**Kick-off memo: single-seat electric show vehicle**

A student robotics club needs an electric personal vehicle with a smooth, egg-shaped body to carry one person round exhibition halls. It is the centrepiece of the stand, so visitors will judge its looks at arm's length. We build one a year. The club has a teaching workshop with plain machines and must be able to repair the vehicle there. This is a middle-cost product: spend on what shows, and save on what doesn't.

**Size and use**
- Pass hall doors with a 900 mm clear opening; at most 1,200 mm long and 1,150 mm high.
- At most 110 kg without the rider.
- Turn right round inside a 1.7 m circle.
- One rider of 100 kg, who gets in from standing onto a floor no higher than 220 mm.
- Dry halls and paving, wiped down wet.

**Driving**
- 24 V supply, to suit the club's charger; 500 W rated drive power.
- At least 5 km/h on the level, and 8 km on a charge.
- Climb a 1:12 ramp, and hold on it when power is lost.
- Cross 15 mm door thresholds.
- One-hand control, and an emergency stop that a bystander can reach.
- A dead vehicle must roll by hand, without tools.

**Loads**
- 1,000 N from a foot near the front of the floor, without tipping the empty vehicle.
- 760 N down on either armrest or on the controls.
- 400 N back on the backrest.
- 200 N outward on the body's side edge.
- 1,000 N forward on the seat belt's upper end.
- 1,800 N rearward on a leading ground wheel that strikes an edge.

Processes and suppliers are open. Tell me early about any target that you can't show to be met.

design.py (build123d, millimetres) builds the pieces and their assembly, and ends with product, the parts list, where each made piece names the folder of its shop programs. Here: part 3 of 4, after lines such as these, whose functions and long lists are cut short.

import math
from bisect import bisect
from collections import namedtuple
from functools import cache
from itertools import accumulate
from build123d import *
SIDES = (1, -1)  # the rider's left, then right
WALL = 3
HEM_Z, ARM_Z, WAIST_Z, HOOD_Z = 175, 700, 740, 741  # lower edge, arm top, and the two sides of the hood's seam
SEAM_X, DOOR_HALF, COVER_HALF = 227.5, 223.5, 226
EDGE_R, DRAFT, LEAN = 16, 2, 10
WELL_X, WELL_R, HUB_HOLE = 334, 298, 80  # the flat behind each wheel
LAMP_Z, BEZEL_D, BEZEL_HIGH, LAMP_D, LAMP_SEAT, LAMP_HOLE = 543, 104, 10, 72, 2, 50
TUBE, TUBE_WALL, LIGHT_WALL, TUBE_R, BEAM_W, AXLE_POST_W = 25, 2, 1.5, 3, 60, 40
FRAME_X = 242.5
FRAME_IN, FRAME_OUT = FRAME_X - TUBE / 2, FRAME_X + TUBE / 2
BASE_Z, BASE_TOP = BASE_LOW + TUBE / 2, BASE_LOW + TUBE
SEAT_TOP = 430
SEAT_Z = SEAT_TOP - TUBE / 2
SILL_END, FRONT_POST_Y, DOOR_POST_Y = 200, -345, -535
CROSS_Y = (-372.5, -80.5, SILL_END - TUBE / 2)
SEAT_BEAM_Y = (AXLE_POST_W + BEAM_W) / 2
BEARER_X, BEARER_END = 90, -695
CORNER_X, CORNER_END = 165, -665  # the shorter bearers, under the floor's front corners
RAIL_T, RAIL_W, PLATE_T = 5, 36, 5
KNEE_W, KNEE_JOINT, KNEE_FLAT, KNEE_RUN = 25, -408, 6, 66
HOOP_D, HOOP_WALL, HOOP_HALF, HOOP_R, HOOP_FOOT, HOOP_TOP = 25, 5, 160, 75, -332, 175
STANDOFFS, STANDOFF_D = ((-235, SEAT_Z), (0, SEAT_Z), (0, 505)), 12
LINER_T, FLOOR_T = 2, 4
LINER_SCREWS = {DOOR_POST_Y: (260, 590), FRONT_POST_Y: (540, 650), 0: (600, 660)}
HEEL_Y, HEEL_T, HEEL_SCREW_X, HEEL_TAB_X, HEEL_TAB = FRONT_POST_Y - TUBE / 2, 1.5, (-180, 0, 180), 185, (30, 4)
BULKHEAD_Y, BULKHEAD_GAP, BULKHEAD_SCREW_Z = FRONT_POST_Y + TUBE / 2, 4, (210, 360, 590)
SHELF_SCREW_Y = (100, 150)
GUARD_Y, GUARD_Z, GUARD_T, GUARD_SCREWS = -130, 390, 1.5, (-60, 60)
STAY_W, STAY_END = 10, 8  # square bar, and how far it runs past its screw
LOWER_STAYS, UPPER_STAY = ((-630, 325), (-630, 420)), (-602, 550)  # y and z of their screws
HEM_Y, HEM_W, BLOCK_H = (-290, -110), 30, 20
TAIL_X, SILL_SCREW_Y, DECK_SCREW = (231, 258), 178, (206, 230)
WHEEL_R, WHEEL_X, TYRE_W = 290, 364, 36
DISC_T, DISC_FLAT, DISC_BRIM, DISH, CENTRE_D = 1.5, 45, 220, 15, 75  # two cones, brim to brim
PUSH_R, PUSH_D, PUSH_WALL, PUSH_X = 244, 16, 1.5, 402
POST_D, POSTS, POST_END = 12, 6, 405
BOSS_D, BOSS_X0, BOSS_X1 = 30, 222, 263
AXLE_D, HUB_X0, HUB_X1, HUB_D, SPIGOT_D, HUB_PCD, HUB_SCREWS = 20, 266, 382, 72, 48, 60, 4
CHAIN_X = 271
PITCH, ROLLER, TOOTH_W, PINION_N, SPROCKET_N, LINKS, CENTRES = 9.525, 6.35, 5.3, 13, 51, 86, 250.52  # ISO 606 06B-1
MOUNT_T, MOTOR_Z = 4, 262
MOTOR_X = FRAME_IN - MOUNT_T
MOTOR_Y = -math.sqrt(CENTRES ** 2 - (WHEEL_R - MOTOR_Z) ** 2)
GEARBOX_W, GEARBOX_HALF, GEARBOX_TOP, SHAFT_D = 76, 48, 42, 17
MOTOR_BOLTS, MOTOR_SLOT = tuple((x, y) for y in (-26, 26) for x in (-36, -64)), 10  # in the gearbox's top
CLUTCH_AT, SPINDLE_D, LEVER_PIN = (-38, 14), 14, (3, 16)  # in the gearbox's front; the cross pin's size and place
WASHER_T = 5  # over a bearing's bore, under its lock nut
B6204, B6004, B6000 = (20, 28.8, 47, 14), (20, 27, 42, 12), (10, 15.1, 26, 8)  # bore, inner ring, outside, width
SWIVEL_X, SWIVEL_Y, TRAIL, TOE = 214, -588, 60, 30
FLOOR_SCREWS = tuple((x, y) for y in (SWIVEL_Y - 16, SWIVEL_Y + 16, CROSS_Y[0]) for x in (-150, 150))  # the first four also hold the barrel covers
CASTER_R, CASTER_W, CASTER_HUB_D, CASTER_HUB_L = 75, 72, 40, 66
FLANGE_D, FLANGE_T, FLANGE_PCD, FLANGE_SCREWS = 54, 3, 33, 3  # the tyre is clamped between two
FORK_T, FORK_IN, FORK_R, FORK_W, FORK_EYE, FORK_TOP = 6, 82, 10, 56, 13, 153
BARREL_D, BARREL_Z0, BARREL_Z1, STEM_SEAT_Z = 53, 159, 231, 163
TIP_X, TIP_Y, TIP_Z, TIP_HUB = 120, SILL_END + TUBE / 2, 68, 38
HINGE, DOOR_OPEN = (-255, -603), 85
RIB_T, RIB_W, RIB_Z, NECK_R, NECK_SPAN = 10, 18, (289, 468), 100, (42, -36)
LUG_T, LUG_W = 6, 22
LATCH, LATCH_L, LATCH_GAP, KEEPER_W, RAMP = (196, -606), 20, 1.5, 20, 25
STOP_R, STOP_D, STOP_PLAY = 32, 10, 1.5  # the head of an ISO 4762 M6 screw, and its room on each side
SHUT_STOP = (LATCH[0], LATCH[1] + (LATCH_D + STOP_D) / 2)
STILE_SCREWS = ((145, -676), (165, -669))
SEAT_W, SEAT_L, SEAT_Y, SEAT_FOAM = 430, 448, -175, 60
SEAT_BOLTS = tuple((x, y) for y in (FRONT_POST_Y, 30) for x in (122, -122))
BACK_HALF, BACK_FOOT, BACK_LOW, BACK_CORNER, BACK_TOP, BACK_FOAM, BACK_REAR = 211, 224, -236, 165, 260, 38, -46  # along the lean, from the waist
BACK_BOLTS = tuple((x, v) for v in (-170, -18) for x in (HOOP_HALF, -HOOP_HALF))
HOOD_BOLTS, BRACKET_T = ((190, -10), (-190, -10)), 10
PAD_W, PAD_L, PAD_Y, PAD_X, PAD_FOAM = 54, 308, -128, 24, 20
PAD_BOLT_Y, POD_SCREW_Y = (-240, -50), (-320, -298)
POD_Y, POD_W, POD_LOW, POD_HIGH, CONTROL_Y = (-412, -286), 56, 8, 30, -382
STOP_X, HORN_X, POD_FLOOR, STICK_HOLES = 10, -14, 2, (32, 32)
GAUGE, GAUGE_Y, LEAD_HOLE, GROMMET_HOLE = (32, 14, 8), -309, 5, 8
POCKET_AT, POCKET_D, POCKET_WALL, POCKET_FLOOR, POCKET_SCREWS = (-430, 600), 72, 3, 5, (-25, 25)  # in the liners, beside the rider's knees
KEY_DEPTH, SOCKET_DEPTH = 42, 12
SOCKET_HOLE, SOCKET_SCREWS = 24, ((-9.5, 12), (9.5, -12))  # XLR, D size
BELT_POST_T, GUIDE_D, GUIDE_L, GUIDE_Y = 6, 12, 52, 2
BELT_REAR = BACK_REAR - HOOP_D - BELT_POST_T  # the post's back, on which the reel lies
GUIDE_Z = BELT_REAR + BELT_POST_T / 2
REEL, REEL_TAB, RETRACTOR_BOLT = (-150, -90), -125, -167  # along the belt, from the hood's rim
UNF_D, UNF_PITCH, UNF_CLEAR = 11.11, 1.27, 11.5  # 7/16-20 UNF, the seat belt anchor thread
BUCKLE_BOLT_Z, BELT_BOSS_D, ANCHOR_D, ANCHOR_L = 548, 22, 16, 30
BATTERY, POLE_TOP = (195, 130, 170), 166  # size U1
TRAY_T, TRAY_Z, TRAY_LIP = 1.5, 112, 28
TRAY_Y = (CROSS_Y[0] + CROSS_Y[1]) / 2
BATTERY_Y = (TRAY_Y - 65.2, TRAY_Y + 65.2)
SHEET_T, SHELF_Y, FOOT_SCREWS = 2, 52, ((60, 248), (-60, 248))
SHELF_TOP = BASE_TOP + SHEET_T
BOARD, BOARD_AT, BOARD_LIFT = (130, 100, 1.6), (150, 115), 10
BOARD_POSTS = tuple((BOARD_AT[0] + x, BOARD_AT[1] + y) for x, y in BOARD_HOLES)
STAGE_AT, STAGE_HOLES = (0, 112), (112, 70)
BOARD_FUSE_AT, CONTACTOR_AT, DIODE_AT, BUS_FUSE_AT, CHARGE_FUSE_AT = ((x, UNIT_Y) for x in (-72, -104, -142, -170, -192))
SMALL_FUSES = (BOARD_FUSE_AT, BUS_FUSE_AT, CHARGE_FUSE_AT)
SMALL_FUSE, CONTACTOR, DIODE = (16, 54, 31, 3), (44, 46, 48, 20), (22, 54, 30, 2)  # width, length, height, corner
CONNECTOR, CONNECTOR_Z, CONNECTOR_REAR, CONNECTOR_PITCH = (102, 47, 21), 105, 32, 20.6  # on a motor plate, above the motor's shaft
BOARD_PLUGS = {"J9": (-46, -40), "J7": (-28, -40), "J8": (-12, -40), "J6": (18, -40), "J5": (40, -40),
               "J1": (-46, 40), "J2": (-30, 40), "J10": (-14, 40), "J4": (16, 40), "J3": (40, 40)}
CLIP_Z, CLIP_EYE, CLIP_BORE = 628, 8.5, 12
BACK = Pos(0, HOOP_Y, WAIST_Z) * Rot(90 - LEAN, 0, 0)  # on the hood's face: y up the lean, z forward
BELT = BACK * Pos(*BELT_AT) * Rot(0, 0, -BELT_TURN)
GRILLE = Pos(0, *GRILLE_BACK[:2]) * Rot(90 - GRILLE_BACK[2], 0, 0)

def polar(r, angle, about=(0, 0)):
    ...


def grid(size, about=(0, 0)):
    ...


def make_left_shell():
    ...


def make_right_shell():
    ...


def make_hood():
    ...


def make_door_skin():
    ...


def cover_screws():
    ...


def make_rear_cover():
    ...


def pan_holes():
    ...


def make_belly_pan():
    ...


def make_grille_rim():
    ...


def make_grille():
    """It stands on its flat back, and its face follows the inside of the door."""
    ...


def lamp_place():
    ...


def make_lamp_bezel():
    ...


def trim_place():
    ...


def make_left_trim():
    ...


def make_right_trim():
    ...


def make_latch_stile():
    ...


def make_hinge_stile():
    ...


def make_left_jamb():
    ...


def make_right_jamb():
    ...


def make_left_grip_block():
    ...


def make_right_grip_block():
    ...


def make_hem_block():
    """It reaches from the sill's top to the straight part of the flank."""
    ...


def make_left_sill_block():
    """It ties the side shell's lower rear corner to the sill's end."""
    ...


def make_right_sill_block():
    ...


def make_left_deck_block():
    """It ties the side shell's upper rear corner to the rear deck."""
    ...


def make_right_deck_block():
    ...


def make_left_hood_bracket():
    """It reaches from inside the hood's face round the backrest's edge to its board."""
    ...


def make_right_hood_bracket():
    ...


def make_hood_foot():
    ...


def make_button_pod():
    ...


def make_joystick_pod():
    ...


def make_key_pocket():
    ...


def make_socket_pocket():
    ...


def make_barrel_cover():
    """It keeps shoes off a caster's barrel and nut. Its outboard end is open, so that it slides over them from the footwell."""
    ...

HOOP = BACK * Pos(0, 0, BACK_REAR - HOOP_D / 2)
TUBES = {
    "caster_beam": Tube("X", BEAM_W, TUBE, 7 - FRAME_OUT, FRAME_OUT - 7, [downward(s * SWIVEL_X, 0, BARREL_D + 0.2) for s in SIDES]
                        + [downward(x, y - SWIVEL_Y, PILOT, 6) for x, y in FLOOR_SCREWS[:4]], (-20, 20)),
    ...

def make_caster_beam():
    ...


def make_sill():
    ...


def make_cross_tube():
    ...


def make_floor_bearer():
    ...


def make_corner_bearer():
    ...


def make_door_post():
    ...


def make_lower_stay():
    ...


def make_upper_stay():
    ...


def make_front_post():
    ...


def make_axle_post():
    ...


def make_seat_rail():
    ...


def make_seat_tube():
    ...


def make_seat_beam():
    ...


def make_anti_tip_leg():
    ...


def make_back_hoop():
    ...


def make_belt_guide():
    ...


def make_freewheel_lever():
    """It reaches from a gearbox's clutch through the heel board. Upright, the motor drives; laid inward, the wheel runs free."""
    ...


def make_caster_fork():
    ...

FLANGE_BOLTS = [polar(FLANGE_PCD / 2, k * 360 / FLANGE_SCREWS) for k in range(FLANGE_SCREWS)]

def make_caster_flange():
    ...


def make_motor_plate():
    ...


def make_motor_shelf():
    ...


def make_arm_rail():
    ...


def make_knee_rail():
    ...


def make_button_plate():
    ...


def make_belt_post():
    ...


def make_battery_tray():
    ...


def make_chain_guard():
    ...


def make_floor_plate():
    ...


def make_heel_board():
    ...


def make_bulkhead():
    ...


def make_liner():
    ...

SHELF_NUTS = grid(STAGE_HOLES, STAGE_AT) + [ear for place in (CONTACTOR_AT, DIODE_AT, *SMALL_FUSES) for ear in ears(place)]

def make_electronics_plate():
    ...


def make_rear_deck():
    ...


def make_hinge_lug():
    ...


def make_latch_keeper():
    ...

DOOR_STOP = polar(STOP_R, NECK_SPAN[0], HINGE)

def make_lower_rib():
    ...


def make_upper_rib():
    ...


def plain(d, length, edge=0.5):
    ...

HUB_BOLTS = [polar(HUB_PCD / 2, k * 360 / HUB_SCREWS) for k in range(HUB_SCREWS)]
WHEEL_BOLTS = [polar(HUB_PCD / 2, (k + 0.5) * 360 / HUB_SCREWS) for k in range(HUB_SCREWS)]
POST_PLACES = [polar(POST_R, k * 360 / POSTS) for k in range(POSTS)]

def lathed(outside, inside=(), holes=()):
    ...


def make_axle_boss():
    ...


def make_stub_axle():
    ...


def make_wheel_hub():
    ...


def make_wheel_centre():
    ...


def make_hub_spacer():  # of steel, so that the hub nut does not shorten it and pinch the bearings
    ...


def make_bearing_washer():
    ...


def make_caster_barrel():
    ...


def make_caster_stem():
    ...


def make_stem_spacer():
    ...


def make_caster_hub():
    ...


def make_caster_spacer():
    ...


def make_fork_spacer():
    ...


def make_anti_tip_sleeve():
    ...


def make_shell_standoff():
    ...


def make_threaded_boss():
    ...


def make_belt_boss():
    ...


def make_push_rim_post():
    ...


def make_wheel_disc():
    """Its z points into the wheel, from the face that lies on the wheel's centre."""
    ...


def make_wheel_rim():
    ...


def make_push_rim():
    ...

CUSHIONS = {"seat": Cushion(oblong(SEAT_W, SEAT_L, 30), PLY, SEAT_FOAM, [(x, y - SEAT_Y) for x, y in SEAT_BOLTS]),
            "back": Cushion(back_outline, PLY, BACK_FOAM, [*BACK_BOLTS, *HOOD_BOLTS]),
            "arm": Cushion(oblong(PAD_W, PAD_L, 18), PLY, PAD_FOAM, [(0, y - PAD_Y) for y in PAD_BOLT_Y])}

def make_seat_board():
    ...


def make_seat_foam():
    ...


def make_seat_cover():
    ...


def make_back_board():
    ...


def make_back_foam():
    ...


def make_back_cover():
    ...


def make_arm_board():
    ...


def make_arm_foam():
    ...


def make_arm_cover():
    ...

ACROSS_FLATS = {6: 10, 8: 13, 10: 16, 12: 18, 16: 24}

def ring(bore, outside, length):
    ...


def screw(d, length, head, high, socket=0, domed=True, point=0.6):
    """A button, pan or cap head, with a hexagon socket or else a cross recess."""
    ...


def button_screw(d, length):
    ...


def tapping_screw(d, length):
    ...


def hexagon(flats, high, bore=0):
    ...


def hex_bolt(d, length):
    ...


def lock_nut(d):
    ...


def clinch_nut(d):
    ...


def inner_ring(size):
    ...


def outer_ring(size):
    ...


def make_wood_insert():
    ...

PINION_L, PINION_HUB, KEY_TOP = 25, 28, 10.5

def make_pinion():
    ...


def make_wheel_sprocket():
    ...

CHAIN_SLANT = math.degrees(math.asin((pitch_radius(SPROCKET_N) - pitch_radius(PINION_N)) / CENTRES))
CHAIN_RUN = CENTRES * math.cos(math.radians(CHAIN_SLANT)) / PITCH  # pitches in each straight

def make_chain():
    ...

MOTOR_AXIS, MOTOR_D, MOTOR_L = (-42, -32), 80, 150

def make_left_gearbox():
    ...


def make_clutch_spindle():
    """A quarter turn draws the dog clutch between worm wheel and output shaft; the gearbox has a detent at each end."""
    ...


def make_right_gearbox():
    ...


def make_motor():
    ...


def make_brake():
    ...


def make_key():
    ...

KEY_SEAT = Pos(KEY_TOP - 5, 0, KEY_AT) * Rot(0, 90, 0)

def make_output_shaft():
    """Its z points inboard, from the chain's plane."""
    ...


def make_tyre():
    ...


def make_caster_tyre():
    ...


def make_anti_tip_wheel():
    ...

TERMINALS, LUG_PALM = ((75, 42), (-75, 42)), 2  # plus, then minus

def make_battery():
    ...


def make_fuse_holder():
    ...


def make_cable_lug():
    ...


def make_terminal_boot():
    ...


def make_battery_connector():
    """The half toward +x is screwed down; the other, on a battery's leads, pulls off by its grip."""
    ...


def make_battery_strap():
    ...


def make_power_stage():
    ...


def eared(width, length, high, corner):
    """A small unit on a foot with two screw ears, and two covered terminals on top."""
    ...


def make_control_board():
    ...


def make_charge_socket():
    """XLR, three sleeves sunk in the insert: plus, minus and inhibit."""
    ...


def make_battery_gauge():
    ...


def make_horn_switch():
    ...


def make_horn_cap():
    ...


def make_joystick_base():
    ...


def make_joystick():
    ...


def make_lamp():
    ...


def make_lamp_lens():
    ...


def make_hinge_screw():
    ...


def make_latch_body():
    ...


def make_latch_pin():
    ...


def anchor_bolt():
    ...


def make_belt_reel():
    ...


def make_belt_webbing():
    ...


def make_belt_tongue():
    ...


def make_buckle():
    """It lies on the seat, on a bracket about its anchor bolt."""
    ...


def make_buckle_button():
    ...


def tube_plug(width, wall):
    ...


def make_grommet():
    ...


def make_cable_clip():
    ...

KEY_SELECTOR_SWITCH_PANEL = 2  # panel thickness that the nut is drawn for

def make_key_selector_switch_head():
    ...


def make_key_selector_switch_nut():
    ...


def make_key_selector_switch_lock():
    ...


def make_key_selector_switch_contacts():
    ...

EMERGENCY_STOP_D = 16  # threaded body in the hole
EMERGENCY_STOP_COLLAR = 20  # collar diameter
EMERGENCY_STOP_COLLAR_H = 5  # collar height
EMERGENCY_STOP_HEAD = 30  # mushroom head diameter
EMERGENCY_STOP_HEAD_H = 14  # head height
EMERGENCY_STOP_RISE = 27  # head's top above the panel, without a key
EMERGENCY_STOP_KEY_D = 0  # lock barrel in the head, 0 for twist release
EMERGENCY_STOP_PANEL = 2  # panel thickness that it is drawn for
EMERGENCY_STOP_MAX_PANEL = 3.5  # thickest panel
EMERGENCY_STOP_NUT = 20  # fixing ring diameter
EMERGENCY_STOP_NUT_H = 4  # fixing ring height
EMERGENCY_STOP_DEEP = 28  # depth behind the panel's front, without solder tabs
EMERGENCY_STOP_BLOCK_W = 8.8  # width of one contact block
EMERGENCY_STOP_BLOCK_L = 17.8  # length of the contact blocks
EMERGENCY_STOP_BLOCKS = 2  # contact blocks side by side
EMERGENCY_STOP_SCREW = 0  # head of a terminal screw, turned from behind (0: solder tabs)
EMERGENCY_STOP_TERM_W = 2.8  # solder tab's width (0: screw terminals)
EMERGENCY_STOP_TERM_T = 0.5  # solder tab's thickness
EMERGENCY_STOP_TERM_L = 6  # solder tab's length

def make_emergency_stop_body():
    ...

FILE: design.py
def make_emergency_stop_head():
    with BuildPart() as head:
        with Locations((0, 0, EMERGENCY_STOP_RISE - EMERGENCY_STOP_HEAD_H / 2)):
            Cylinder(EMERGENCY_STOP_HEAD / 2, EMERGENCY_STOP_HEAD_H)
        fillet(head.edges().group_by(Axis.Z)[-1], 0.5 * EMERGENCY_STOP_HEAD_H)
        fillet(head.edges().group_by(Axis.Z)[0], 1.5)
        with Locations((0, 0, EMERGENCY_STOP_COLLAR_H - 0.8)):
            Cylinder(0.41 * EMERGENCY_STOP_D, EMERGENCY_STOP_RISE - EMERGENCY_STOP_COLLAR_H - 2, align=(Align.CENTER, Align.CENTER, Align.MIN))
        if EMERGENCY_STOP_KEY_D:
            with Locations((0, 0, EMERGENCY_STOP_RISE - 1)):
                Cylinder(EMERGENCY_STOP_KEY_D / 2, 5, align=(Align.CENTER, Align.CENTER, Align.MIN))
            with Locations((0, 0, EMERGENCY_STOP_RISE + 4)):
                Box(2, 0.55 * EMERGENCY_STOP_KEY_D, 6, mode=Mode.SUBTRACT)  # keyway
        else:
            with BuildSketch(Plane.XY.offset(EMERGENCY_STOP_RISE)):  # arrows that show the way to turn
                for a in (0, 120, 240):
                    SlotArc(CenterArc((0, 0), 0.19 * EMERGENCY_STOP_HEAD, a, 60), 0.035 * EMERGENCY_STOP_HEAD)
                    with Locations(Location((0.19 * EMERGENCY_STOP_HEAD * math.cos(math.radians(a)), 0.19 * EMERGENCY_STOP_HEAD * math.sin(math.radians(a)), 0), (0, 0, a + 30))):
                        RegularPolygon(0.07 * EMERGENCY_STOP_HEAD, 3)
            extrude(amount=-0.7, mode=Mode.SUBTRACT)
    return head.part


def make_emergency_stop_nut():
    with BuildPart() as nut:
        with Locations((0, 0, -EMERGENCY_STOP_PANEL - EMERGENCY_STOP_NUT_H / 2)):
            Cylinder(EMERGENCY_STOP_NUT / 2, EMERGENCY_STOP_NUT_H)
            with PolarLocations(EMERGENCY_STOP_NUT / 2, 12):
                Cylinder(0.05 * EMERGENCY_STOP_NUT, EMERGENCY_STOP_NUT_H, mode=Mode.SUBTRACT)
            Cylinder(EMERGENCY_STOP_D / 2, EMERGENCY_STOP_NUT_H, mode=Mode.SUBTRACT)
    return nut.part


def make_emergency_stop_contacts():
    top = -EMERGENCY_STOP_MAX_PANEL - EMERGENCY_STOP_NUT_H - 2
    with BuildPart() as contacts:
        with Locations((0, 0, top - 3)):
            Box(EMERGENCY_STOP_COLLAR, EMERGENCY_STOP_COLLAR, 6)  # coupling on the body's end
        fillet(contacts.edges().filter_by(Axis.Z), 2)
        with Locations((0, 0, (top - 6 - EMERGENCY_STOP_DEEP) / 2)):
            with GridLocations(EMERGENCY_STOP_BLOCK_W, 0, EMERGENCY_STOP_BLOCKS, 1):
                Box(EMERGENCY_STOP_BLOCK_W - 0.3, EMERGENCY_STOP_BLOCK_L, EMERGENCY_STOP_DEEP + top - 6)
        if EMERGENCY_STOP_SCREW:
            with GridLocations(EMERGENCY_STOP_BLOCK_W, EMERGENCY_STOP_BLOCK_L, EMERGENCY_STOP_BLOCKS, 2):
                with Locations((0, 0, 8 - EMERGENCY_STOP_DEEP)):
                    Box(4.5, 12, 4.5, mode=Mode.SUBTRACT)  # the wire goes in at the block's end
            with GridLocations(EMERGENCY_STOP_BLOCK_W, EMERGENCY_STOP_BLOCK_L - 10, EMERGENCY_STOP_BLOCKS, 2):
                with Locations((0, 0, -EMERGENCY_STOP_DEEP)):
                    Cylinder(EMERGENCY_STOP_SCREW / 2 + 0.5, 6, mode=Mode.SUBTRACT)
                with Locations((0, 0, 2.2 - EMERGENCY_STOP_DEEP)):
                    Cylinder(EMERGENCY_STOP_SCREW / 2, 2.4)  # terminal screw, sunk
                with Locations((0, 0, 1 - EMERGENCY_STOP_DEEP)):
                    Box(EMERGENCY_STOP_SCREW, 1, 1.6, mode=Mode.SUBTRACT)
        else:
            with Locations((0, 0, -EMERGENCY_STOP_DEEP - EMERGENCY_STOP_TERM_L / 2)):
                with GridLocations(EMERGENCY_STOP_BLOCK_W, EMERGENCY_STOP_BLOCK_L - 1.6 * EMERGENCY_STOP_TERM_W, EMERGENCY_STOP_BLOCKS, 2):
                    Box(EMERGENCY_STOP_TERM_W, EMERGENCY_STOP_TERM_T, EMERGENCY_STOP_TERM_L)
    return contacts.part


HEXAGON_STANDOFF_M = 3  # thread, major diameter
HEXAGON_STANDOFF_L = 10  # length
HEXAGON_STANDOFF_AF = 5.5  # width across flats
HEXAGON_STANDOFF_DEPTH = 5.0  # thread depth from each end; half of L where it runs right through


def make_hexagon_standoff_standoff():
    up = (Align.CENTER, Align.CENTER, Align.MIN)
    with BuildPart() as standoff:
        Cylinder(0.59 * HEXAGON_STANDOFF_AF, HEXAGON_STANDOFF_L, align=up)
        chamfer(standoff.edges().filter_by(GeomType.CIRCLE), 0.08 * HEXAGON_STANDOFF_AF)  # turned ends, which cut the hexagon's corners
        with BuildSketch():
            RegularPolygon(HEXAGON_STANDOFF_AF / 2, 6, major_radius=False, rotation=30)
        extrude(amount=HEXAGON_STANDOFF_L, mode=Mode.INTERSECT)
        with Locations((0, 0, 0), (0, 0, HEXAGON_STANDOFF_L - HEXAGON_STANDOFF_DEPTH)):
            Cylinder(HEXAGON_STANDOFF_M / 2, HEXAGON_STANDOFF_DEPTH, align=up, mode=Mode.SUBTRACT)  # threads, at their major diameter
    return standoff.part


# ======== Places

X, Y, Z = Vector(1, 0, 0), Vector(0, 1, 0), Vector(0, 0, 1)


def at(x, y, z, way=Z):
    """A place whose z points along way."""
    return Plane((x, y, z), Y if abs(way.X) > 0.9 else X, way).location


def arm(s, y, z=0):
    """On the middle line of an arm's top."""
    return Pos(s * SEAM_X, 0, ARM_Z) * Rot(0, s * DRAFT, 0) * Pos(s * PAD_X, y, z)


def chain_place(s):
    return Plane((s * CHAIN_X, MOTOR_Y, MOTOR_Z), (0, -MOTOR_Y, WHEEL_R - MOTOR_Z), (-s, 0, 0)).location


def pinion_place(s):
    return chain_place(s) * Rot(0, 0, 90 + CHAIN_SLANT)


def wheel(s, x):
    """On a drive wheel's axis, z outboard, turned so that the sprocket meets the chain."""
    phase = 90 + CHAIN_SLANT - (math.ceil(CHAIN_RUN) - CHAIN_RUN) * 360 / SPROCKET_N
    return chain_place(s) * Pos(CENTRES, 0) * Rot(0, 0, phase) * FLIP * Pos(0, 0, x - CHAIN_X)


def swivel(s, z):
    return Pos(s * SWIVEL_X, SWIVEL_Y, z) * Rot(0, 0, s * TOE)


def caster(s, along=0):
    """On a caster's axle, z toward the other caster."""
    return swivel(s, CASTER_R) * Pos(0, -TRAIL) * Rot(0, -90 * s, 0) * Pos(0, 0, along)


def handed(s, t):
    """A flat piece of that thickness, turned over for the right side."""
    return Pos(0, 0, t / 2) * Rot(0, 90 - 90 * s, 0) * Pos(0, 0, -t / 2)


FLIP = Rot(180, 0, 0)
SEAT = Pos(0, SEAT_Y, SEAT_TOP)
BACKREST = BACK * Pos(0, 0, BACK_REAR)
STICK = arm(-1, CONTROL_Y, POD_LOW)
BUTTONS = arm(1, CONTROL_Y)
POCKETS = [at(s * (FRAME_IN - LINER_T), *POCKET_AT, X * -s) for s in SIDES]
CHARGE_SOCKET, KEY_SWITCH = (place * Pos(0, 0, POCKET_WALL - depth) for place, depth in zip(POCKETS, (SOCKET_DEPTH, KEY_DEPTH)))
CLUTCHES = [at(s * (MOTOR_X + CLUTCH_AT[0]), MOTOR_Y - GEARBOX_HALF, MOTOR_Z + CLUTCH_AT[1], -Y) for s in SIDES]
CONNECTORS = [at(s * MOTOR_X, MOTOR_Y, MOTOR_Z + CONNECTOR_Z, X * -s) for s in SIDES]
MOTOR_SEATS = [Pos(s * (MOTOR_X + x), MOTOR_Y + y, MOTOR_Z + GEARBOX_TOP + MOUNT_T) for s in SIDES for x, y in MOTOR_BOLTS]
STOP_BUTTON, HORN_BUTTON = BUTTONS * Pos(STOP_X, 0), BUTTONS * Pos(HORN_X, 0)
RIB_TOP = RIB_Z[1] + RIB_T
BOARD_Z = SHELF_TOP + BOARD_LIFT
BATTERIES = [Pos(0, y, TRAY_Z + TRAY_T) for y in BATTERY_Y]
POLES = [place * Pos(x, y, POLE_TOP) for place in BATTERIES for x, y in TERMINALS]
MOTORS = [Plane((s * (MOTOR_X + MOTOR_AXIS[0]), MOTOR_Y + GEARBOX_HALF, MOTOR_Z + MOTOR_AXIS[1]), -X, Y).location for s in SIDES]
TUBE_ENDS = ((TIP_X, TIP_Y, TUBES["anti_tip_leg"].start, -Z), (BEARER_X, BEARER_END, BASE_Z, -Y), (CORNER_X, CORNER_END, BASE_Z, -Y))
# Cable clips: the piece that each sticks on, and its place, with x along the cable
ARM_CLIPS = [(f"{n} post-{k}", at(s * FRAME_OUT, y, CLIP_Z, X * s)) for k, s in enumerate(SIDES, 1) for n, y in (("Front", FRONT_POST_Y), ("Axle", 0))]
DOOR_CLIPS = [("Upper rib-1", Pos(*polar(r, angle, HINGE), RIB_TOP) * Rot(0, 0, angle + turn)) for r, angle, turn in ((NECK_R, -10, 90), (55, NECK_SPAN[0], 180))]
LAMP_CLIPS = ([("Door post-2", Plane((-FRAME_OUT, DOOR_POST_Y, z), -Z, -X).location) for z in (450, 240)]
              + [("Sill-2", at(-FRAME_OUT, y, BASE_Z + 2, -X)) for y in (-420, -250, -80, 90)])
CLIPS = ARM_CLIPS + LAMP_CLIPS + DOOR_CLIPS


if __name__ == "__main__":
    sill, cross_tube, door_post, front_post, axle_post = make_sill(), make_cross_tube(), make_door_post(), make_front_post(), make_axle_post()
    seat_rail, tip_leg, motor_plate, arm_rail, hinge_lug = make_seat_rail(), make_anti_tip_leg(), make_motor_plate(), make_arm_rail(), make_hinge_lug()
    boss, barrel, standoff, axle, hub, hub_spacer = make_axle_boss(), make_caster_barrel(), make_shell_standoff(), make_stub_axle(), make_wheel_hub(), make_hub_spacer()
    sprocket, pinion, chain, guard = make_wheel_sprocket(), make_pinion(), make_chain(), make_chain_guard()
    motor, brake, shaft, key = make_motor(), make_brake(), make_output_shaft(), make_key()
    disc, rim, tyre, push_rim, post = make_wheel_disc(), make_wheel_rim(), make_tyre(), make_push_rim(), make_push_rim_post()
    fork, stem, stem_spacer, caster_hub, caster_tyre = make_caster_fork(), make_caster_stem(), make_stem_spacer(), make_caster_hub(), make_caster_tyre()
    caster_spacer, fork_spacer, tip_wheel, tip_sleeve = make_caster_spacer(), make_fork_spacer(), make_anti_tip_wheel(), make_anti_tip_sleeve()
    liner, arm_board, arm_foam, arm_cover = make_liner(), make_arm_board(), make_arm_foam(), make_arm_cover()
    insert, hinge_screw, clip = make_wood_insert(), make_hinge_screw(), make_cable_clip()
    short_tapper, long_tapper, stile_screw, stick_screw = tapping_screw(4.2, 13), tapping_screw(4.2, 19), tapping_screw(4.2, 25), tapping_screw(2.9, 9.5)
    m3x6, m4x10, m5x12 = screw(3, 6, 5.6, 2.4, point=0.36), button_screw(4, 10), button_screw(5, 12)
    m6x12, m6x16, m6x20, m6x35, m6x45 = (button_screw(6, length) for length in (12, 16, 20, 35, 45))
    hex_m8x20, washer_m8, bearing_washer, nut_m12 = hex_bolt(8, 20), ring(8.4, 16, 1.6), make_bearing_washer(), lock_nut(12)
    clinch_m4, clinch_m5, pillar, rubber_washer = clinch_nut(4), clinch_nut(5), make_hexagon_standoff_standoff(), ring(6.2, 18, 2)
    square_plug, light_plug, beam_plug = tube_plug(TUBE, TUBE_WALL), tube_plug(TUBE, LIGHT_WALL), tube_plug(BEAM_W, LIGHT_WALL)
    motor_shelf, knee_rail, lower_stay, upper_stay, hem_block = make_motor_shelf(), make_knee_rail(), make_lower_stay(), make_upper_stay(), make_hem_block()
    lever, caster_flange, belt_bolt, boot = make_freewheel_lever(), make_caster_flange(), anchor_bolt(), make_terminal_boot()
    bearer, threaded_boss, wheel_centre, bulkhead = make_floor_bearer(), make_threaded_boss(), make_wheel_centre(), make_bulkhead()
    corner_bearer, barrel_cover = make_corner_bearer(), make_barrel_cover()
    bush = lathed([(12, -9), (12, 0), (18, 0), (18, 1)], [(10.04, -9), (10.04, 1)])
    lamp, trim = lamp_place() * Pos(0, 0, LAMP_SEAT), trim_place()
    other_trim = Plane((-trim.origin.X, trim.origin.Y, trim.origin.Z), (trim.x_dir.X, -trim.x_dir.Y, 0), (-trim.z_dir.X, trim.z_dir.Y, trim.z_dir.Z))
    hub_seats, stem_seats, caster_seats = (HUB_X0, HUB_X1 - B6004[3]), (STEM_SEAT_Z, BARREL_Z1 - B6204[3]), (-CASTER_HUB_L / 2, CASTER_HUB_L / 2 - B6000[3])
    tip_in = TIP_X + ANCHOR_L / 2
    tip_out = tip_in + TIP_HUB + 1

    assembly = Compound(children=[
        Pos(0, SWIVEL_Y, BASE_Z) * make_caster_beam(),  # Caster beam-1
        *[Pos(s * FRAME_X, 0, BASE_Z) * sill for s in SIDES],  # Sill
        *[Pos(0, y, BASE_Z) * cross_tube for y in CROSS_Y],  # Cross tube
        *[Pos(s * BEARER_X, 0, BASE_Z) * bearer for s in SIDES],  # Floor bearer
        *[Pos(s * CORNER_X, 0, BASE_Z) * corner_bearer for s in SIDES],  # Corner bearer
        *[Pos(s * FRAME_X, DOOR_POST_Y) * Rot(0, 0, 90) * door_post for s in SIDES],  # Door post
        *[Pos(s * (FRAME_IN + STAY_W / 2), 0, z) * lower_stay for s in SIDES for _, z in LOWER_STAYS],  # Lower stay
        *[Pos(s * (FRAME_IN + STAY_W / 2), 0, UPPER_STAY[1]) * upper_stay for s in SIDES],  # Upper stay
        *[Pos(s * FRAME_X, FRONT_POST_Y) * Rot(0, 0, 90 - 90 * s) * front_post for s in SIDES],  # Front post
        *[Pos(s * FRAME_X, 0) * Rot(0, 0, 90 - 90 * s) * axle_post for s in SIDES],  # Axle post
        *[Pos(s * FRAME_X, 0, SEAT_Z) * seat_rail for s in SIDES],  # Seat rail
        Pos(0, FRONT_POST_Y, SEAT_Z) * make_seat_tube(),  # Seat tube-1
        Pos(0, SEAT_BEAM_Y, SEAT_Z) * make_seat_beam(),  # Seat beam-1
        HOOP * make_back_hoop(),  # Back hoop-1
        BELT * Pos(0, 0, BELT_REAR) * make_belt_post(),  # Belt post-1
        BELT * at(0, GUIDE_Y, GUIDE_Z, X) * make_belt_guide(),  # Belt guide-1
        at(-FRAME_IN - ANCHOR_L, 0, BUCKLE_BOLT_Z, X) * make_belt_boss(),  # Belt boss-1
        *[Pos(s * TIP_X, TIP_Y) * tip_leg for s in SIDES],  # Anti-tip leg
        *[at(s * (MOTOR_X + MOUNT_T / 2) - MOUNT_T / 2, MOTOR_Y, MOTOR_Z, X) * motor_plate for s in SIDES],  # Motor plate
        *[Pos(s * MOTOR_X, MOTOR_Y, MOTOR_Z + GEARBOX_TOP) * handed(s, MOUNT_T) * motor_shelf for s in SIDES],  # Motor shelf
        *[arm(s, 0, -WALL - RAIL_T) * handed(s, RAIL_T) * arm_rail for s in SIDES],  # Arm rail
        *[arm(s, KNEE_JOINT, -WALL - RAIL_T) * Pos(s * (KNEE_W - RAIL_W) / 2, 0) * knee_rail for s in SIDES],  # Knee rail
        BUTTONS * Pos(0, 0, -WALL) * make_button_plate(),  # Button plate-1
        Pos(0, TRAY_Y, TRAY_Z) * make_battery_tray(),  # Battery tray-1
        *[Pos(0, 0, z - 1 - LUG_T) * hinge_lug for z in RIB_Z],  # Hinge lug
        Pos(0, 0, RIB_TOP - LATCH_L - LATCH_GAP - PLATE_T) * make_latch_keeper(),  # Latch keeper-1
        *[at(s * BOSS_X0, 0, WHEEL_R, X * s) * boss for s in SIDES],  # Axle boss
        *[swivel(s, BARREL_Z0) * barrel for s in SIDES],  # Caster barrel
        *[at(s * FRAME_OUT, y, z, X * s) * standoff for s in SIDES for y, z in STANDOFFS],  # Shell standoff
        *[at(s * (tip_in - ANCHOR_L), TIP_Y, TIP_Z, X * s) * threaded_boss for s in SIDES],  # Threaded boss

        *[at(s * FRAME_X, SILL_END, BASE_Z, Y) * square_plug for s in SIDES],  # Tube plug
        *[at(s * x, y, z, way) * light_plug for x, y, z, way in TUBE_ENDS for s in SIDES],  # Light tube plug
        *[at(s * FRAME_OUT, SEAT_BEAM_Y, SEAT_Z, X * s) * beam_plug for s in SIDES],  # Beam plug

        *[at(s * BOSS_X1, 0, WHEEL_R, X * s) * axle for s in SIDES],  # Stub axle
        *[at(s * BOSS_X0, 0, WHEEL_R, X * -s) * ring(17, 30, 3) for s in SIDES],  # Axle washer
        *[at(s * (BOSS_X0 - 3), 0, WHEEL_R, X * -s) * lock_nut(16) for s in SIDES],  # Axle nut
        *[wheel(s, HUB_X0) * hub for s in SIDES],  # Wheel hub
        *[wheel(s, x) * inner_ring(B6004) for s in SIDES for x in hub_seats],  # Hub bearing inner
        *[wheel(s, x) * outer_ring(B6004) for s in SIDES for x in hub_seats],  # Hub bearing outer
        *[wheel(s, HUB_X0 + B6004[3]) * hub_spacer for s in SIDES],  # Hub spacer
        *[place * bearing_washer for place in [wheel(s, HUB_X1) for s in SIDES] + [swivel(s, BARREL_Z1) for s in SIDES]],  # Bearing washer
        *[wheel(s, HUB_X1 + WASHER_T) * nut_m12 for s in SIDES],  # Hub nut
        *[wheel(s, CHAIN_X) * sprocket for s in SIDES],  # Wheel sprocket
        *[wheel(s, CHAIN_X - TOOTH_W / 2) * Pos(x, y) * FLIP * m6x16 for s in SIDES for x, y in HUB_BOLTS],  # Sprocket screw
        *[chain_place(s) * chain for s in SIDES],  # Chain
        *[Pos(s * CHAIN_X, GUARD_Y, GUARD_Z) * Rot(0, 0, 90 - 90 * s) * guard for s in SIDES],  # Chain guard
        *[at(s * (FRAME_OUT + GUARD_T), GUARD_Y + y, SEAT_Z, X * s) * short_tapper for s in SIDES for y in GUARD_SCREWS],  # Guard screw
        Pos(MOTOR_X, MOTOR_Y, MOTOR_Z) * make_left_gearbox(),  # Left gearbox-1
        Pos(-MOTOR_X, MOTOR_Y, MOTOR_Z) * make_right_gearbox(),  # Right gearbox-1
        *[place * motor for place in MOTORS],  # Motor
        *[place * Pos(0, 0, MOTOR_L) * brake for place in MOTORS],  # Brake
        *[pinion_place(s) * shaft for s in SIDES],  # Output shaft
        *[pinion_place(s) * KEY_SEAT * key for s in SIDES],  # Key
        *[pinion_place(s) * pinion for s in SIDES],  # Pinion
        *[pinion_place(s) * at(KEY_TOP + 5, 0, PINION_L / 2, X) * lathed([(3.8, -5), (5, -4.4), (5, 0)], [(0, -5), (0, -2), (2.5, -2), (2.5, 0)]) for s in SIDES],  # Set screw
        *[place * make_clutch_spindle() for place in CLUTCHES],  # Clutch spindle
        *[place * lever for place in CLUTCHES],  # Freewheel lever
        *[place * at(-SPINDLE_D / 2, 0, LEVER_PIN[1], X) * lathed(plain(LEVER_PIN[0], SPINDLE_D, 0.3), [(1.8, 0), (1.8, SPINDLE_D)]) for place in CLUTCHES],  # Lever pin
        *[place * washer_m8 for place in MOTOR_SEATS],  # Motor washer
        *[place * Pos(0, 0, 1.6) * hex_m8x20 for place in MOTOR_SEATS],  # Motor screw
        *[place * disc for s in SIDES for place in (wheel(s, WHEEL_X - DISH), wheel(s, WHEEL_X + DISH) * FLIP)],  # Wheel disc
        *[wheel(s, WHEEL_X - DISH) * wheel_centre for s in SIDES],  # Wheel centre
        *[wheel(s, WHEEL_X) * rim for s in SIDES],  # Wheel rim
        *[wheel(s, WHEEL_X) * tyre for s in SIDES],  # Tyre
        *[wheel(s, PUSH_X) * Rot(0, 0, 180 / POSTS) * push_rim for s in SIDES],  # Push rim
        *[wheel(s, POST_END) * Pos(x, y) * FLIP * post for s in SIDES for x, y in POST_PLACES],  # Push rim post
        *[wheel(s, WHEEL_X - DISC_T) * Pos(x, y) * FLIP * m5x12 for s in SIDES for x, y in POST_PLACES],  # Post screw
        *[wheel(s, WHEEL_X + DISH + DISC_T) * Pos(x, y) * m6x45 for s in SIDES for x, y in WHEEL_BOLTS],  # Wheel screw

        *[swivel(s, FORK_TOP - FORK_T) * fork for s in SIDES],  # Caster fork
        *[swivel(s, FORK_TOP) * stem for s in SIDES],  # Caster stem
        *[swivel(s, z) * inner_ring(B6204) for s in SIDES for z in stem_seats],  # Stem bearing inner
        *[swivel(s, z) * outer_ring(B6204) for s in SIDES for z in stem_seats],  # Stem bearing outer
        *[swivel(s, STEM_SEAT_Z + B6204[3]) * stem_spacer for s in SIDES],  # Stem spacer
        *[swivel(s, BARREL_Z1 + WASHER_T) * nut_m12 for s in SIDES],  # Stem nut
        *[caster(s, CASTER_HUB_L / 2 + FLANGE_T) * FLIP * caster_hub for s in SIDES],  # Caster hub
        *[caster(s, -CASTER_HUB_L / 2) * FLIP * caster_flange for s in SIDES],  # Caster flange
        *[caster(s, -CASTER_HUB_L / 2 - FLANGE_T) * FLIP * Pos(x, y) * screw(3, 10, 5.6, 2.4, point=0.36) for s in SIDES for x, y in FLANGE_BOLTS],  # Flange screw
        *[caster(s) * caster_tyre for s in SIDES],  # Caster tyre
        *[caster(s, z) * inner_ring(B6000) for s in SIDES for z in caster_seats],  # Caster bearing inner
        *[caster(s, z) * outer_ring(B6000) for s in SIDES for z in caster_seats],  # Caster bearing outer
        *[caster(s, B6000[3] - CASTER_HUB_L / 2) * caster_spacer for s in SIDES],  # Caster spacer
        *[caster(s, z) * fork_spacer for s in SIDES for z in (-FORK_IN / 2, CASTER_HUB_L / 2)],  # Fork spacer
        *[caster(s, -FORK_IN / 2 - FORK_T) * FLIP * hex_bolt(10, 110) for s in SIDES],  # Caster bolt
        *[caster(s, FORK_IN / 2 + FORK_T) * lock_nut(10) for s in SIDES],  # Caster nut
        *[at(s * (tip_in + 0.5), TIP_Y, TIP_Z, X * s) * tip_wheel for s in SIDES],  # Anti-tip wheel
        *[at(s * tip_in, TIP_Y, TIP_Z, X * s) * tip_sleeve for s in SIDES],  # Anti-tip sleeve
        *[at(s * tip_out, TIP_Y, TIP_Z, X * s) * washer_m8 for s in SIDES],  # Anti-tip washer
        *[at(s * (tip_out + 1.6), TIP_Y, TIP_Z, X * s) * hex_bolt(8, 50) for s in SIDES],  # Anti-tip bolt

        *[place * make_battery() for place in BATTERIES],  # Battery
        *[place * make_fuse_holder() for place in POLES[::2]],  # Fuse holder
        *[place * make_cable_lug() for place in POLES[1::2]],  # Cable lug
        *[place * Pos(0, 0, LUG_PALM) * hex_bolt(6, 12) for place in POLES],  # Terminal bolt
        *[place * boot for place in POLES],  # Terminal boot
        *[place * make_battery_connector() for place in CONNECTORS],  # Battery connector
        *[place * Pos(0, s * CONNECTOR_PITCH / 2, CONNECTOR[2]) * button_screw(5, 25) for place in CONNECTORS for s in SIDES],  # Connector screw
        *[Pos(0, y, TRAY_Z) * make_battery_strap() for y in BATTERY_Y],  # Battery strap
        Pos(0, 0, BASE_TOP) * make_electronics_plate(),  # Electronics plate-1
        *[Pos(s * FRAME_X, y, SHELF_TOP) * short_tapper for s in SIDES for y in SHELF_SCREW_Y],  # Plate screw
        *[at(x, y, BASE_TOP, -Z) * clinch_m4 for x, y in SHELF_NUTS],  # Unit nut
        *[Pos(x, y, SHELF_TOP + 3) * m4x10 for x, y in SHELF_NUTS],  # Unit screw
        Pos(*STAGE_AT, SHELF_TOP) * make_power_stage(),  # Power stage-1
        Pos(*CONTACTOR_AT, SHELF_TOP) * eared(*CONTACTOR),  # Contactor-1
        Pos(*DIODE_AT, SHELF_TOP) * eared(*DIODE),  # Bypass diode-1
        *[Pos(x, y, SHELF_TOP) * eared(*SMALL_FUSE) for x, y in SMALL_FUSES],  # Small fuse holder
        Pos(*BOARD_AT, BOARD_Z) * make_control_board(),  # Control board-1
        *[Pos(x, y, SHELF_TOP) * pillar for x, y in BOARD_POSTS],  # Board standoff
        *[at(x, y, z, way) * m3x6 for z, way in ((BASE_TOP, -Z), (BOARD_Z + BOARD[2], Z)) for x, y in BOARD_POSTS],  # Board screw
        POCKETS[0] * make_socket_pocket(),  # Socket pocket-1
        POCKETS[1] * make_key_pocket(),  # Key pocket-1
        *[place * Pos(FRONT_POST_Y - POCKET_AT[0], v, POCKET_WALL) * short_tapper for place in POCKETS for v in POCKET_SCREWS],  # Pocket screw
        KEY_SWITCH * make_key_selector_switch_head(),  # Key switch-1
        KEY_SWITCH * make_key_selector_switch_lock(),  # Key switch lock-1
        KEY_SWITCH * make_key_selector_switch_contacts(),  # Key switch contacts-1
        KEY_SWITCH * Pos(0, 0, KEY_SELECTOR_SWITCH_PANEL - POCKET_FLOOR) * make_key_selector_switch_nut(),  # Key switch ring-1
        CHARGE_SOCKET * make_charge_socket(),  # Charge socket-1
        *[CHARGE_SOCKET * Pos(x, y, 2.5) * stick_screw for x, y in SOCKET_SCREWS],  # Socket screw
        *[place * clip for _, place in CLIPS],  # Cable clip

        Pos(0, 0, BASE_TOP) * make_floor_plate(),  # Floor plate-1
        *[Pos(s * SWIVEL_X, SWIVEL_Y, BASE_TOP + FLOOR_T) * Rot(0, 0, 90 - 90 * s) * barrel_cover for s in SIDES],  # Barrel cover
        *[Pos(x, y, BASE_TOP + FLOOR_T + WALL * (k < 4)) * short_tapper for k, (x, y) in enumerate(FLOOR_SCREWS)],  # Floor screw
        at(0, HEEL_Y, 0, -Y) * make_heel_board(),  # Heel board-1
        *[at(x, HEEL_Y - HEEL_T, SEAT_Z, -Y) * short_tapper for x in HEEL_SCREW_X],  # Heel screw
        *[Pos(0, BULKHEAD_Y + LINER_T / 2) * Rot(0, 0, 90 - 90 * s) * at(0, LINER_T / 2, 0, -Y) * bulkhead for s in SIDES],  # Bulkhead
        *[at(s * FRAME_X, BULKHEAD_Y + LINER_T, z, Y) * short_tapper for s in SIDES for z in BULKHEAD_SCREW_Z],  # Bulkhead screw
        *[at(s * (FRAME_IN - LINER_T / 2) - LINER_T / 2, 0, 0, X) * liner for s in SIDES],  # Liner
        *[at(s * (FRAME_IN - LINER_T), y, z, X * -s) * short_tapper for s in SIDES for y, zs in LINER_SCREWS.items() for z in zs],  # Liner screw
        SEAT * make_seat_board(),  # Seat board-1
        SEAT * make_seat_foam(),  # Seat foam-1
        SEAT * make_seat_cover(),  # Seat cover-1
        *[at(x, y, SEAT_TOP - LIGHT_WALL, -Z) * m6x12 for x, y in SEAT_BOLTS],  # Seat screw
        BACKREST * make_back_board(),  # Back board-1
        BACKREST * make_back_foam(),  # Back foam-1
        BACKREST * make_back_cover(),  # Back cover-1
        *[BACK * Pos(x, v, BACK_REAR - HOOP_D - SHEET_T * (k > 1)) * FLIP * m6x35 for k, (x, v) in enumerate(BACK_BOLTS)],  # Back screw
        *[arm(s, PAD_Y) * arm_board for s in SIDES],  # Arm board
        *[arm(s, PAD_Y) * arm_foam for s in SIDES],  # Arm foam
        *[arm(s, PAD_Y) * arm_cover for s in SIDES],  # Arm cover
        *[arm(s, y, -WALL - RAIL_T) * FLIP * m6x16 for s in SIDES for y in PAD_BOLT_Y],  # Arm screw
        *[place * Pos(x, y, CUSHIONS[c].ply) * insert for place, c in ((SEAT, "seat"), (BACKREST, "back"), *((arm(s, PAD_Y), "arm") for s in SIDES)) for x, y in CUSHIONS[c].bolts],  # Wood insert
        BELT * make_belt_reel(),  # Belt reel-1
        BELT * Pos(0, RETRACTOR_BOLT, BELT_REAR - 3) * FLIP * belt_bolt,  # Reel screw-1
        BELT * Pos(0, RETRACTOR_BOLT, BELT_REAR + BELT_POST_T) * hexagon(17.5, 9.5, UNF_D),  # Reel nut-1
        BELT * make_belt_webbing(),  # Belt webbing-1
        BELT * make_belt_tongue(),  # Belt tongue-1
        Pos(-FRAME_IN, 0, BUCKLE_BOLT_Z) * make_buckle(),  # Buckle-1
        Pos(-FRAME_IN, 0, BUCKLE_BOLT_Z) * make_buckle_button(),  # Buckle button-1
        at(3 - FRAME_IN, 0, BUCKLE_BOLT_Z, X) * belt_bolt,  # Buckle screw-1

        Location() * make_left_shell(),  # Left shell-1
        Location() * make_right_shell(),  # Right shell-1
        Location() * make_left_jamb(),  # Left jamb-1
        Location() * make_right_jamb(),  # Right jamb-1
        Location() * make_left_grip_block(),  # Left grip block-1
        Location() * make_right_grip_block(),  # Right grip block-1
        *[at(s * FRAME_IN, y, z, X * -s) * stile_screw for s in SIDES for y, z in (*LOWER_STAYS, UPPER_STAY)],  # Jamb screw
        *[Pos(0, y) * Rot(0, 0, 90 - 90 * s) * hem_block for s in SIDES for y in HEM_Y],  # Hem block
        Location() * make_left_sill_block(),  # Left sill block-1
        Location() * make_right_sill_block(),  # Right sill block-1
        *[Pos(s * FRAME_X, y, z + BRACKET_T) * long_tapper for s in SIDES for y, z in zip((*HEM_Y, SILL_SCREW_Y), (BASE_TOP, BASE_TOP, SHELF_TOP))],  # Hem screw
        Location() * make_left_deck_block(),  # Left deck block-1
        Location() * make_right_deck_block(),  # Right deck block-1
        *[Pos(s * DECK_SCREW[0], DECK_SCREW[1], HOOD_Z) * long_tapper for s in SIDES],  # Deck screw
        *[at(s * WELL_X, y, z, X * s) * rubber_washer for s in SIDES for y, z in STANDOFFS],  # Shell washer
        *[at(s * (WELL_X + 2), y, z, X * s) * m6x16 for s in SIDES for y, z in STANDOFFS],  # Shell screw
        trim.location * make_left_trim(),  # Left trim-1
        other_trim.location * make_right_trim(),  # Right trim-1
        Location() * make_hood(),  # Hood-1
        Location() * make_hood_foot(),  # Hood foot-1
        *[at(x, y, HOOD_Z - SHEET_T, -Z) * long_tapper for x, y in FOOT_SCREWS],  # Hood screw
        BACK * make_left_hood_bracket(),  # Left hood bracket-1
        BACK * make_right_hood_bracket(),  # Right hood bracket-1
        *[BACKREST * Pos(x, v, -BRACKET_T) * FLIP * ring(6.4, 18, 1.6) for x, v in HOOD_BOLTS],  # Bracket washer
        *[BACKREST * Pos(x, v, -BRACKET_T - 1.6) * FLIP * m6x20 for x, v in HOOD_BOLTS],  # Bracket screw
        Pos(0, 0, HOOD_Z - SHEET_T) * make_rear_deck(),  # Rear deck-1
        Location() * make_rear_cover(),  # Rear cover-1
        *[at(x, y - WALL - SHEET_T, z, -Y) * clinch_m5 for x, y, z in cover_screws()],  # Cover nut
        *[at(x, y, z, Y) * m5x12 for x, y, z in cover_screws()],  # Cover screw
        Location() * make_belly_pan(),  # Belly pan-1
        *[at(*hole[0], -Z) * short_tapper for hole in pan_holes()],  # Pan screw

        BUTTONS * make_button_pod(),  # Button pod-1
        arm(1, GAUGE_Y, POD_HIGH) * make_battery_gauge(),  # Battery gauge-1
        arm(1, GAUGE_Y, -WALL - RAIL_T) * make_grommet(),  # Grommet-1
        arm(-1, CONTROL_Y) * make_joystick_pod(),  # Joystick pod-1
        *[arm(s, y, -WALL - RAIL_T) * FLIP * long_tapper for s in SIDES for y in POD_SCREW_Y],  # Pod screw
        STOP_BUTTON * make_emergency_stop_body(),  # Stop switch-1
        STOP_BUTTON * make_emergency_stop_head(),  # Stop head-1
        STOP_BUTTON * Pos(0, 0, EMERGENCY_STOP_PANEL - WALL) * make_emergency_stop_nut(),  # Stop ring-1
        STOP_BUTTON * make_emergency_stop_contacts(),  # Stop contacts-1
        HORN_BUTTON * make_horn_switch(),  # Horn switch-1
        HORN_BUTTON * make_horn_cap(),  # Horn cap-1
        HORN_BUTTON * Pos(0, 0, -WALL - 3) * Rot(0, 0, 30) * hexagon(14, 3, 12),  # Horn nut-1
        STICK * make_joystick_base(),  # Joystick base-1
        STICK * make_joystick(),  # Joystick-1
        *[STICK * Pos(x, y, 2) * stick_screw for x, y in grid(STICK_HOLES)],  # Joystick screw

        Location() * make_door_skin(),  # Door skin-1
        Location() * make_grille_rim(),  # Grille rim-1
        GRILLE * make_grille(),  # Grille-1
        lamp_place() * make_lamp_bezel(),  # Lamp bezel-1
        lamp * make_lamp(),  # Lamp-1
        lamp * make_lamp_lens(),  # Lamp lens-1
        lamp * Pos(0, 0, -8) * FLIP * hexagon(14, 3, 10),  # Lamp nut-1
        Location() * make_hinge_stile(),  # Hinge stile-1
        Location() * make_latch_stile(),  # Latch stile-1
        Pos(0, 0, RIB_Z[0]) * make_lower_rib(),  # Lower rib-1
        Pos(0, 0, RIB_Z[1]) * make_upper_rib(),  # Upper rib-1
        *[at(s * x, y, z, way) * stile_screw for z, way in ((RIB_TOP, Z), (RIB_Z[0], -Z)) for s in SIDES for x, y in STILE_SCREWS],  # Stile screw
        *[at(*HINGE, z, -Z) * bush for z in RIB_Z],  # Hinge bush
        *[Pos(*HINGE, z - 1) * hinge_screw for z in RIB_Z],  # Hinge screw
        *[at(*HINGE, z - 1 - LUG_T, -Z) * hexagon(ACROSS_FLATS[8], 4, 8) for z in RIB_Z],  # Hinge nut
        *[place * screw(6, 10, STOP_D, 6, 5, domed=False) for place in (*(at(*DOOR_STOP, z, -Z) for z in RIB_Z), Pos(*SHUT_STOP, RIB_TOP - LATCH_L - LATCH_GAP))],  # Door stop screw
        Pos(*LATCH, RIB_TOP) * make_latch_body(),  # Latch body-1
        Pos(*LATCH, RIB_TOP) * make_latch_pin(),  # Latch pin-1
    ])

    # ======== Product

    def of(name, *numbers):
        return [f"{name}-{n}" for n in numbers or (1,)]

    def run(name, first, last):
        return of(name, *range(first, last + 1))

    def share(name, k, count):
        """The copies that belong to side k."""
        return run(name, (k - 1) * count + 1, k * count)

    def made(material, finish, *names, **more):
        return {n: {"folder": n.lower().replace(" ", "_").replace("-", "_"), "material": material, "finish": finish, **more} for n in names}

    def stock(size, *names, **more):
        return {n: {"bought": size, **more} for n in names}

    def unit(name, sold_as, material, finish, grams, *threads, **more):
        return stock(sold_as, name, material=material, finish=finish, grams=grams, **({"threads": list(threads)} if threads else {}), **more)

    def thread(male, d, pitch, start, end):
        start, end = ((0, 0, v) if not isinstance(v, tuple) else v for v in (start, end))
        return {"male": male, "d": d, "pitch": pitch, "from": start, "to": end}

    def put(copies, way=None, travel=60):
        copies = [copies] if isinstance(copies, str) else copies
        if isinstance(way, list):
            return {"put": copies, "path": [tuple(v) for v in way]}
        return {"put": copies, "from": tuple(way), "travel": travel} if way is not None else {"put": copies}

    def group(name, *steps):
        return {"group": name, "steps": list(steps)}

    def bearing(kind, n):
        return [f"{kind} bearing inner-{n}", f"{kind} bearing outer-{n}"]

    def shell_blocks(k, hand):
        return [f"{hand.title()} {n}-1" for n in ("jamb", "grip block", "sill block", "deck block")] + share("Hem block", k, len(HEM_Y))

    def hinge(name, on, place, **more):
        return {"name": name, "type": "hinge", "on": on, "moves": name, "at": tuple(place.position), "axis": tuple(Plane(place).z_dir), **more}

    def upholster(kind, k, nuts, way):
        return [put(f"{kind} board-{k}"), put(nuts, way), put(f"{kind} foam-{k}", way), put(f"{kind} cover-{k}", way, 100)]

    def cable(d, finish, *points):
        """A point is place, direction and, if it isn't the chassis, the body."""
        return {"d": d, "finish": finish + " plastic", "through": [[(p[2:] or ("chassis",))[0], tuple(p[0]), tuple(Vector(p[1]).normalized())] for p in points]}

    def arch(a, b, top):
        """Up from one terminal, across at top, and down into another."""
        a, b = Vector(a), Vector(b)
        way = Vector(b.X - a.X, b.Y - a.Y, 0)
        ends = [Vector(p.X, p.Y, top) + way.normalized() * s * min(top - p.Z, way.length / 2) for p, s in ((a, 1), (b, -1))]
        return [(a, Z), *((p, way) for p in (ends if (ends[1] - ends[0]).length > 8 else ends[:1])), (b, -Z)]

    def stud(place, size, row):
        return (place[0], place[1] + 13 * row, SHELF_TOP + size[2])

    def stage(x, row):
        return (STAGE_AT[0] + x, STAGE_AT[1] + 37 * row, SHELF_TOP + 40)

    def plug(name):
        return Vector(*BOARD_AT, BOARD_Z + BOARD[2]) + Vector(BOARD_PLUGS[name])

    def into(name, way):
        """Along way above the board, and down into one of its plugs."""
        return [(plug(name) + Z * 70 - Vector(way).normalized() * 40, way), (plug(name) + Z * 20, -Z), (plug(name), -Z)]

    def contact(s, sign, along=0):
        """Where the plus (1) or minus (-1) lead leaves a battery connector's fixed half."""
        return Vector(s * (MOTOR_X - CONNECTOR[2] / 2), MOTOR_Y + CONNECTOR_REAR + along, MOTOR_Z + CONNECTOR_Z + sign * CONNECTOR_PITCH / 2)

    def battery_lead(k, s, sign):
        """From a battery's fuse or minus lug, round behind the heel board, into its connector."""
        start, end = (POLES[2 * k - 2] * Pos(0, -43, 26) if sign > 0 else POLES[2 * k - 1] * Pos(0, -35, 4)).position, contact(s, sign, -CONNECTOR[0])
        turn = [(start + Vector(x * s, -30), X * s) for x in (30, 130)] if start.X * s < 0 else []  # across the middle, under the other lead
        return [(start, -Y), *turn, (end + Vector(-30 * s, -30), X * s), (end, Y)]

    def arm_run(s, lane, first=FRONT_POST_Y - 8):
        """In one of five lanes through the clips behind the liner, and down behind the seat."""
        x, z = polar(3.7, 72 * lane, (s * (FRAME_OUT + CLIP_EYE), CLIP_Z))
        return [((x, first, z), Y), ((x, 20, z), Y), ((x - 8 * s, 150 + 2 * (z - CLIP_Z), 480), (0, 0.5, -1))]

    def below(place, depth):
        return ((place * Pos(0, 0, -depth)).position, -Plane(place).z_dir)

    def clipped(places, *body):
        return [((place * Pos(x, 0, CLIP_EYE)).position, Plane(place).x_dir, *body) for _, place in places for x in (-6, 6)]

    GEARMOTOR = "wheelchair gear motor 24 V 250 W, right-angle 18:1, 222 rpm, 8.4 N m, with spring-applied brake, freewheel clutch and clutch switch"
    STOP, HORN = "emergency stop button 16 mm, 30 mm head, twist release, 2 NC", "panel push button 12 mm, momentary, red, 2 A"
    KEYED = "panel key switch 22 mm, 2 positions, maintained, 1 NO"
    STICK_UNIT, LAMP, PLUNGER = "two-axis potentiometer joystick 5 V, spring centred", "LED lamp 24 V 3 W, 72 mm, stud mounted", "index plunger M12x1.5, pin 6, travel 6, no rest position"
    BELT_UNIT, BUCKLE = "retracting seat belt, 48 mm webbing, with tongue", "seat belt buckle on a bracket"
    HANDS = ((1, "left", 1), (2, "right", -1))  # copy number, name, side
    FORWARD, LAMP_OUT = Plane(BACK).z_dir, Plane(lamp).z_dir
    arm_up = {s: Plane(arm(s, 0)).z_dir for s in SIDES}
    clips = run("Cable clip", 1, len(CLIPS))
    door_clips = clips[-len(DOOR_CLIPS):]
    axle_way = {s: Plane(caster(s)).z_dir for s in SIDES}

    product = {
        "name": "Single-seat egg-shaped electric vehicle",
        "yearly": 1,  # a show prototype
        "pieces": {
            **made("ABS", "white paint", "Left shell", "Right shell", "Hood", "Door skin", "Rear cover", "Lamp bezel"),
            **made("ABS", "#3a3f52 paint", "Belly pan"),
            **made("ABS", "chrome", "Grille rim", "Left trim", "Right trim"),
            **made("ABS", "black plastic", "Grille", "Liner", "Bulkhead", "Button pod", "Joystick pod", "Hinge stile", "Latch stile", "Hood foot", "Left hood bracket", "Right hood bracket",
                   "Left jamb", "Right jamb", "Left grip block", "Right grip block", "Hem block",
                   "Left sill block", "Right sill block", "Left deck block", "Right deck block", "Key pocket", "Socket pocket", "Barrel cover"),
            **made("mild steel S235", "black paint", "Caster beam", "Sill", "Cross tube", "Door post", "Front post", "Axle post", "Seat rail", "Seat tube", "Seat beam",
                   "Anti-tip leg", "Floor bearer", "Corner bearer", "Motor plate", "Motor shelf", "Battery tray", "Axle boss", "Caster barrel", "Shell standoff", "Threaded boss",
                   "Lower stay", "Upper stay", "Belt guide", "Belt boss"),
            **made("structural steel S355", "black paint", "Caster stem", "Caster fork", "Arm rail", "Knee rail", "Button plate", "Back hoop", "Belt post", "Hinge lug", "Latch keeper"),
            **made("structural steel S355", "yellow paint", "Freewheel lever"),
            **made("alloy steel 42CrMo4", "blackened steel", "Stub axle", "Bearing washer"),  # from bar that is sold hardened and tempered
            **made("mild steel S235", "blackened steel", "Hub spacer"),
            **made("aluminium 6061-T6", "aluminium", "Wheel hub", "Wheel centre", "Caster hub", "Upper rib", "Lower rib", "Push rim post", "Stem spacer"),
            **made("aluminium 6061-T6", "black paint", "Heel board"),
            **made("aluminium 5052-H32", "aluminium", "Wheel disc", "Floor plate", "Electronics plate", "Rear deck", "Chain guard", "Caster flange"),
            **made("aluminium 6063-T6", "aluminium", "Wheel rim", "Push rim"),
            **made("stainless steel 304", "stainless steel", "Caster spacer", "Fork spacer", "Anti-tip sleeve"),
            **made("plywood", "plywood", "Seat board", "Back board", "Arm board"),
            **made("foam", "foam", "Seat foam", "Back foam", "Arm foam"),
            **made("leather", "#333333 leather", "Seat cover", "Back cover", "Arm cover"),
            **made("FR4", "green", "Control board"),
            **stock("BEARING 6004-2RS", "Hub bearing inner", "Hub bearing outer", material="steel", finish="steel"),
            **stock("BEARING 6204-2RS", "Stem bearing inner", "Stem bearing outer", material="steel", finish="steel"),
            **stock("BEARING 6000-2RS", "Caster bearing inner", "Caster bearing outer", material="steel", finish="steel"),
            **stock("TAPPING 4.2x13", "Guard screw", "Plate screw", "Floor screw", "Heel screw", "Bulkhead screw", "Liner screw", "Pocket screw", "Pan screw", finish="blackened steel"),
            **stock("TAPPING 4.2x19", "Hood screw", "Pod screw", "Hem screw", "Deck screw"), **stock("TAPPING 4.2x25", "Stile screw", "Jamb screw"),
            **stock("TAPPING 2.9x9.5", "Joystick screw", "Socket screw", finish="blackened steel"),
            # plain nuts, and machine screws that have no lock nut, are fitted with medium threadlocker
            # those that clamp a spacer are tightened by torque: hub and stem nuts 40 N m, caster nuts 25 N m, anti-tip bolts 15 N m
            **stock("ISO7045 M3x6", "Board screw"), **stock("ISO7380 M4x10", "Unit screw"), **stock("ISO7380 M5x12", "Post screw", "Cover screw"),
            **stock("ISO7380 M6x16", "Sprocket screw", "Arm screw", "Shell screw"), **stock("ISO7380 M6x12", "Seat screw"), **stock("ISO7045 M3x10", "Flange screw"),
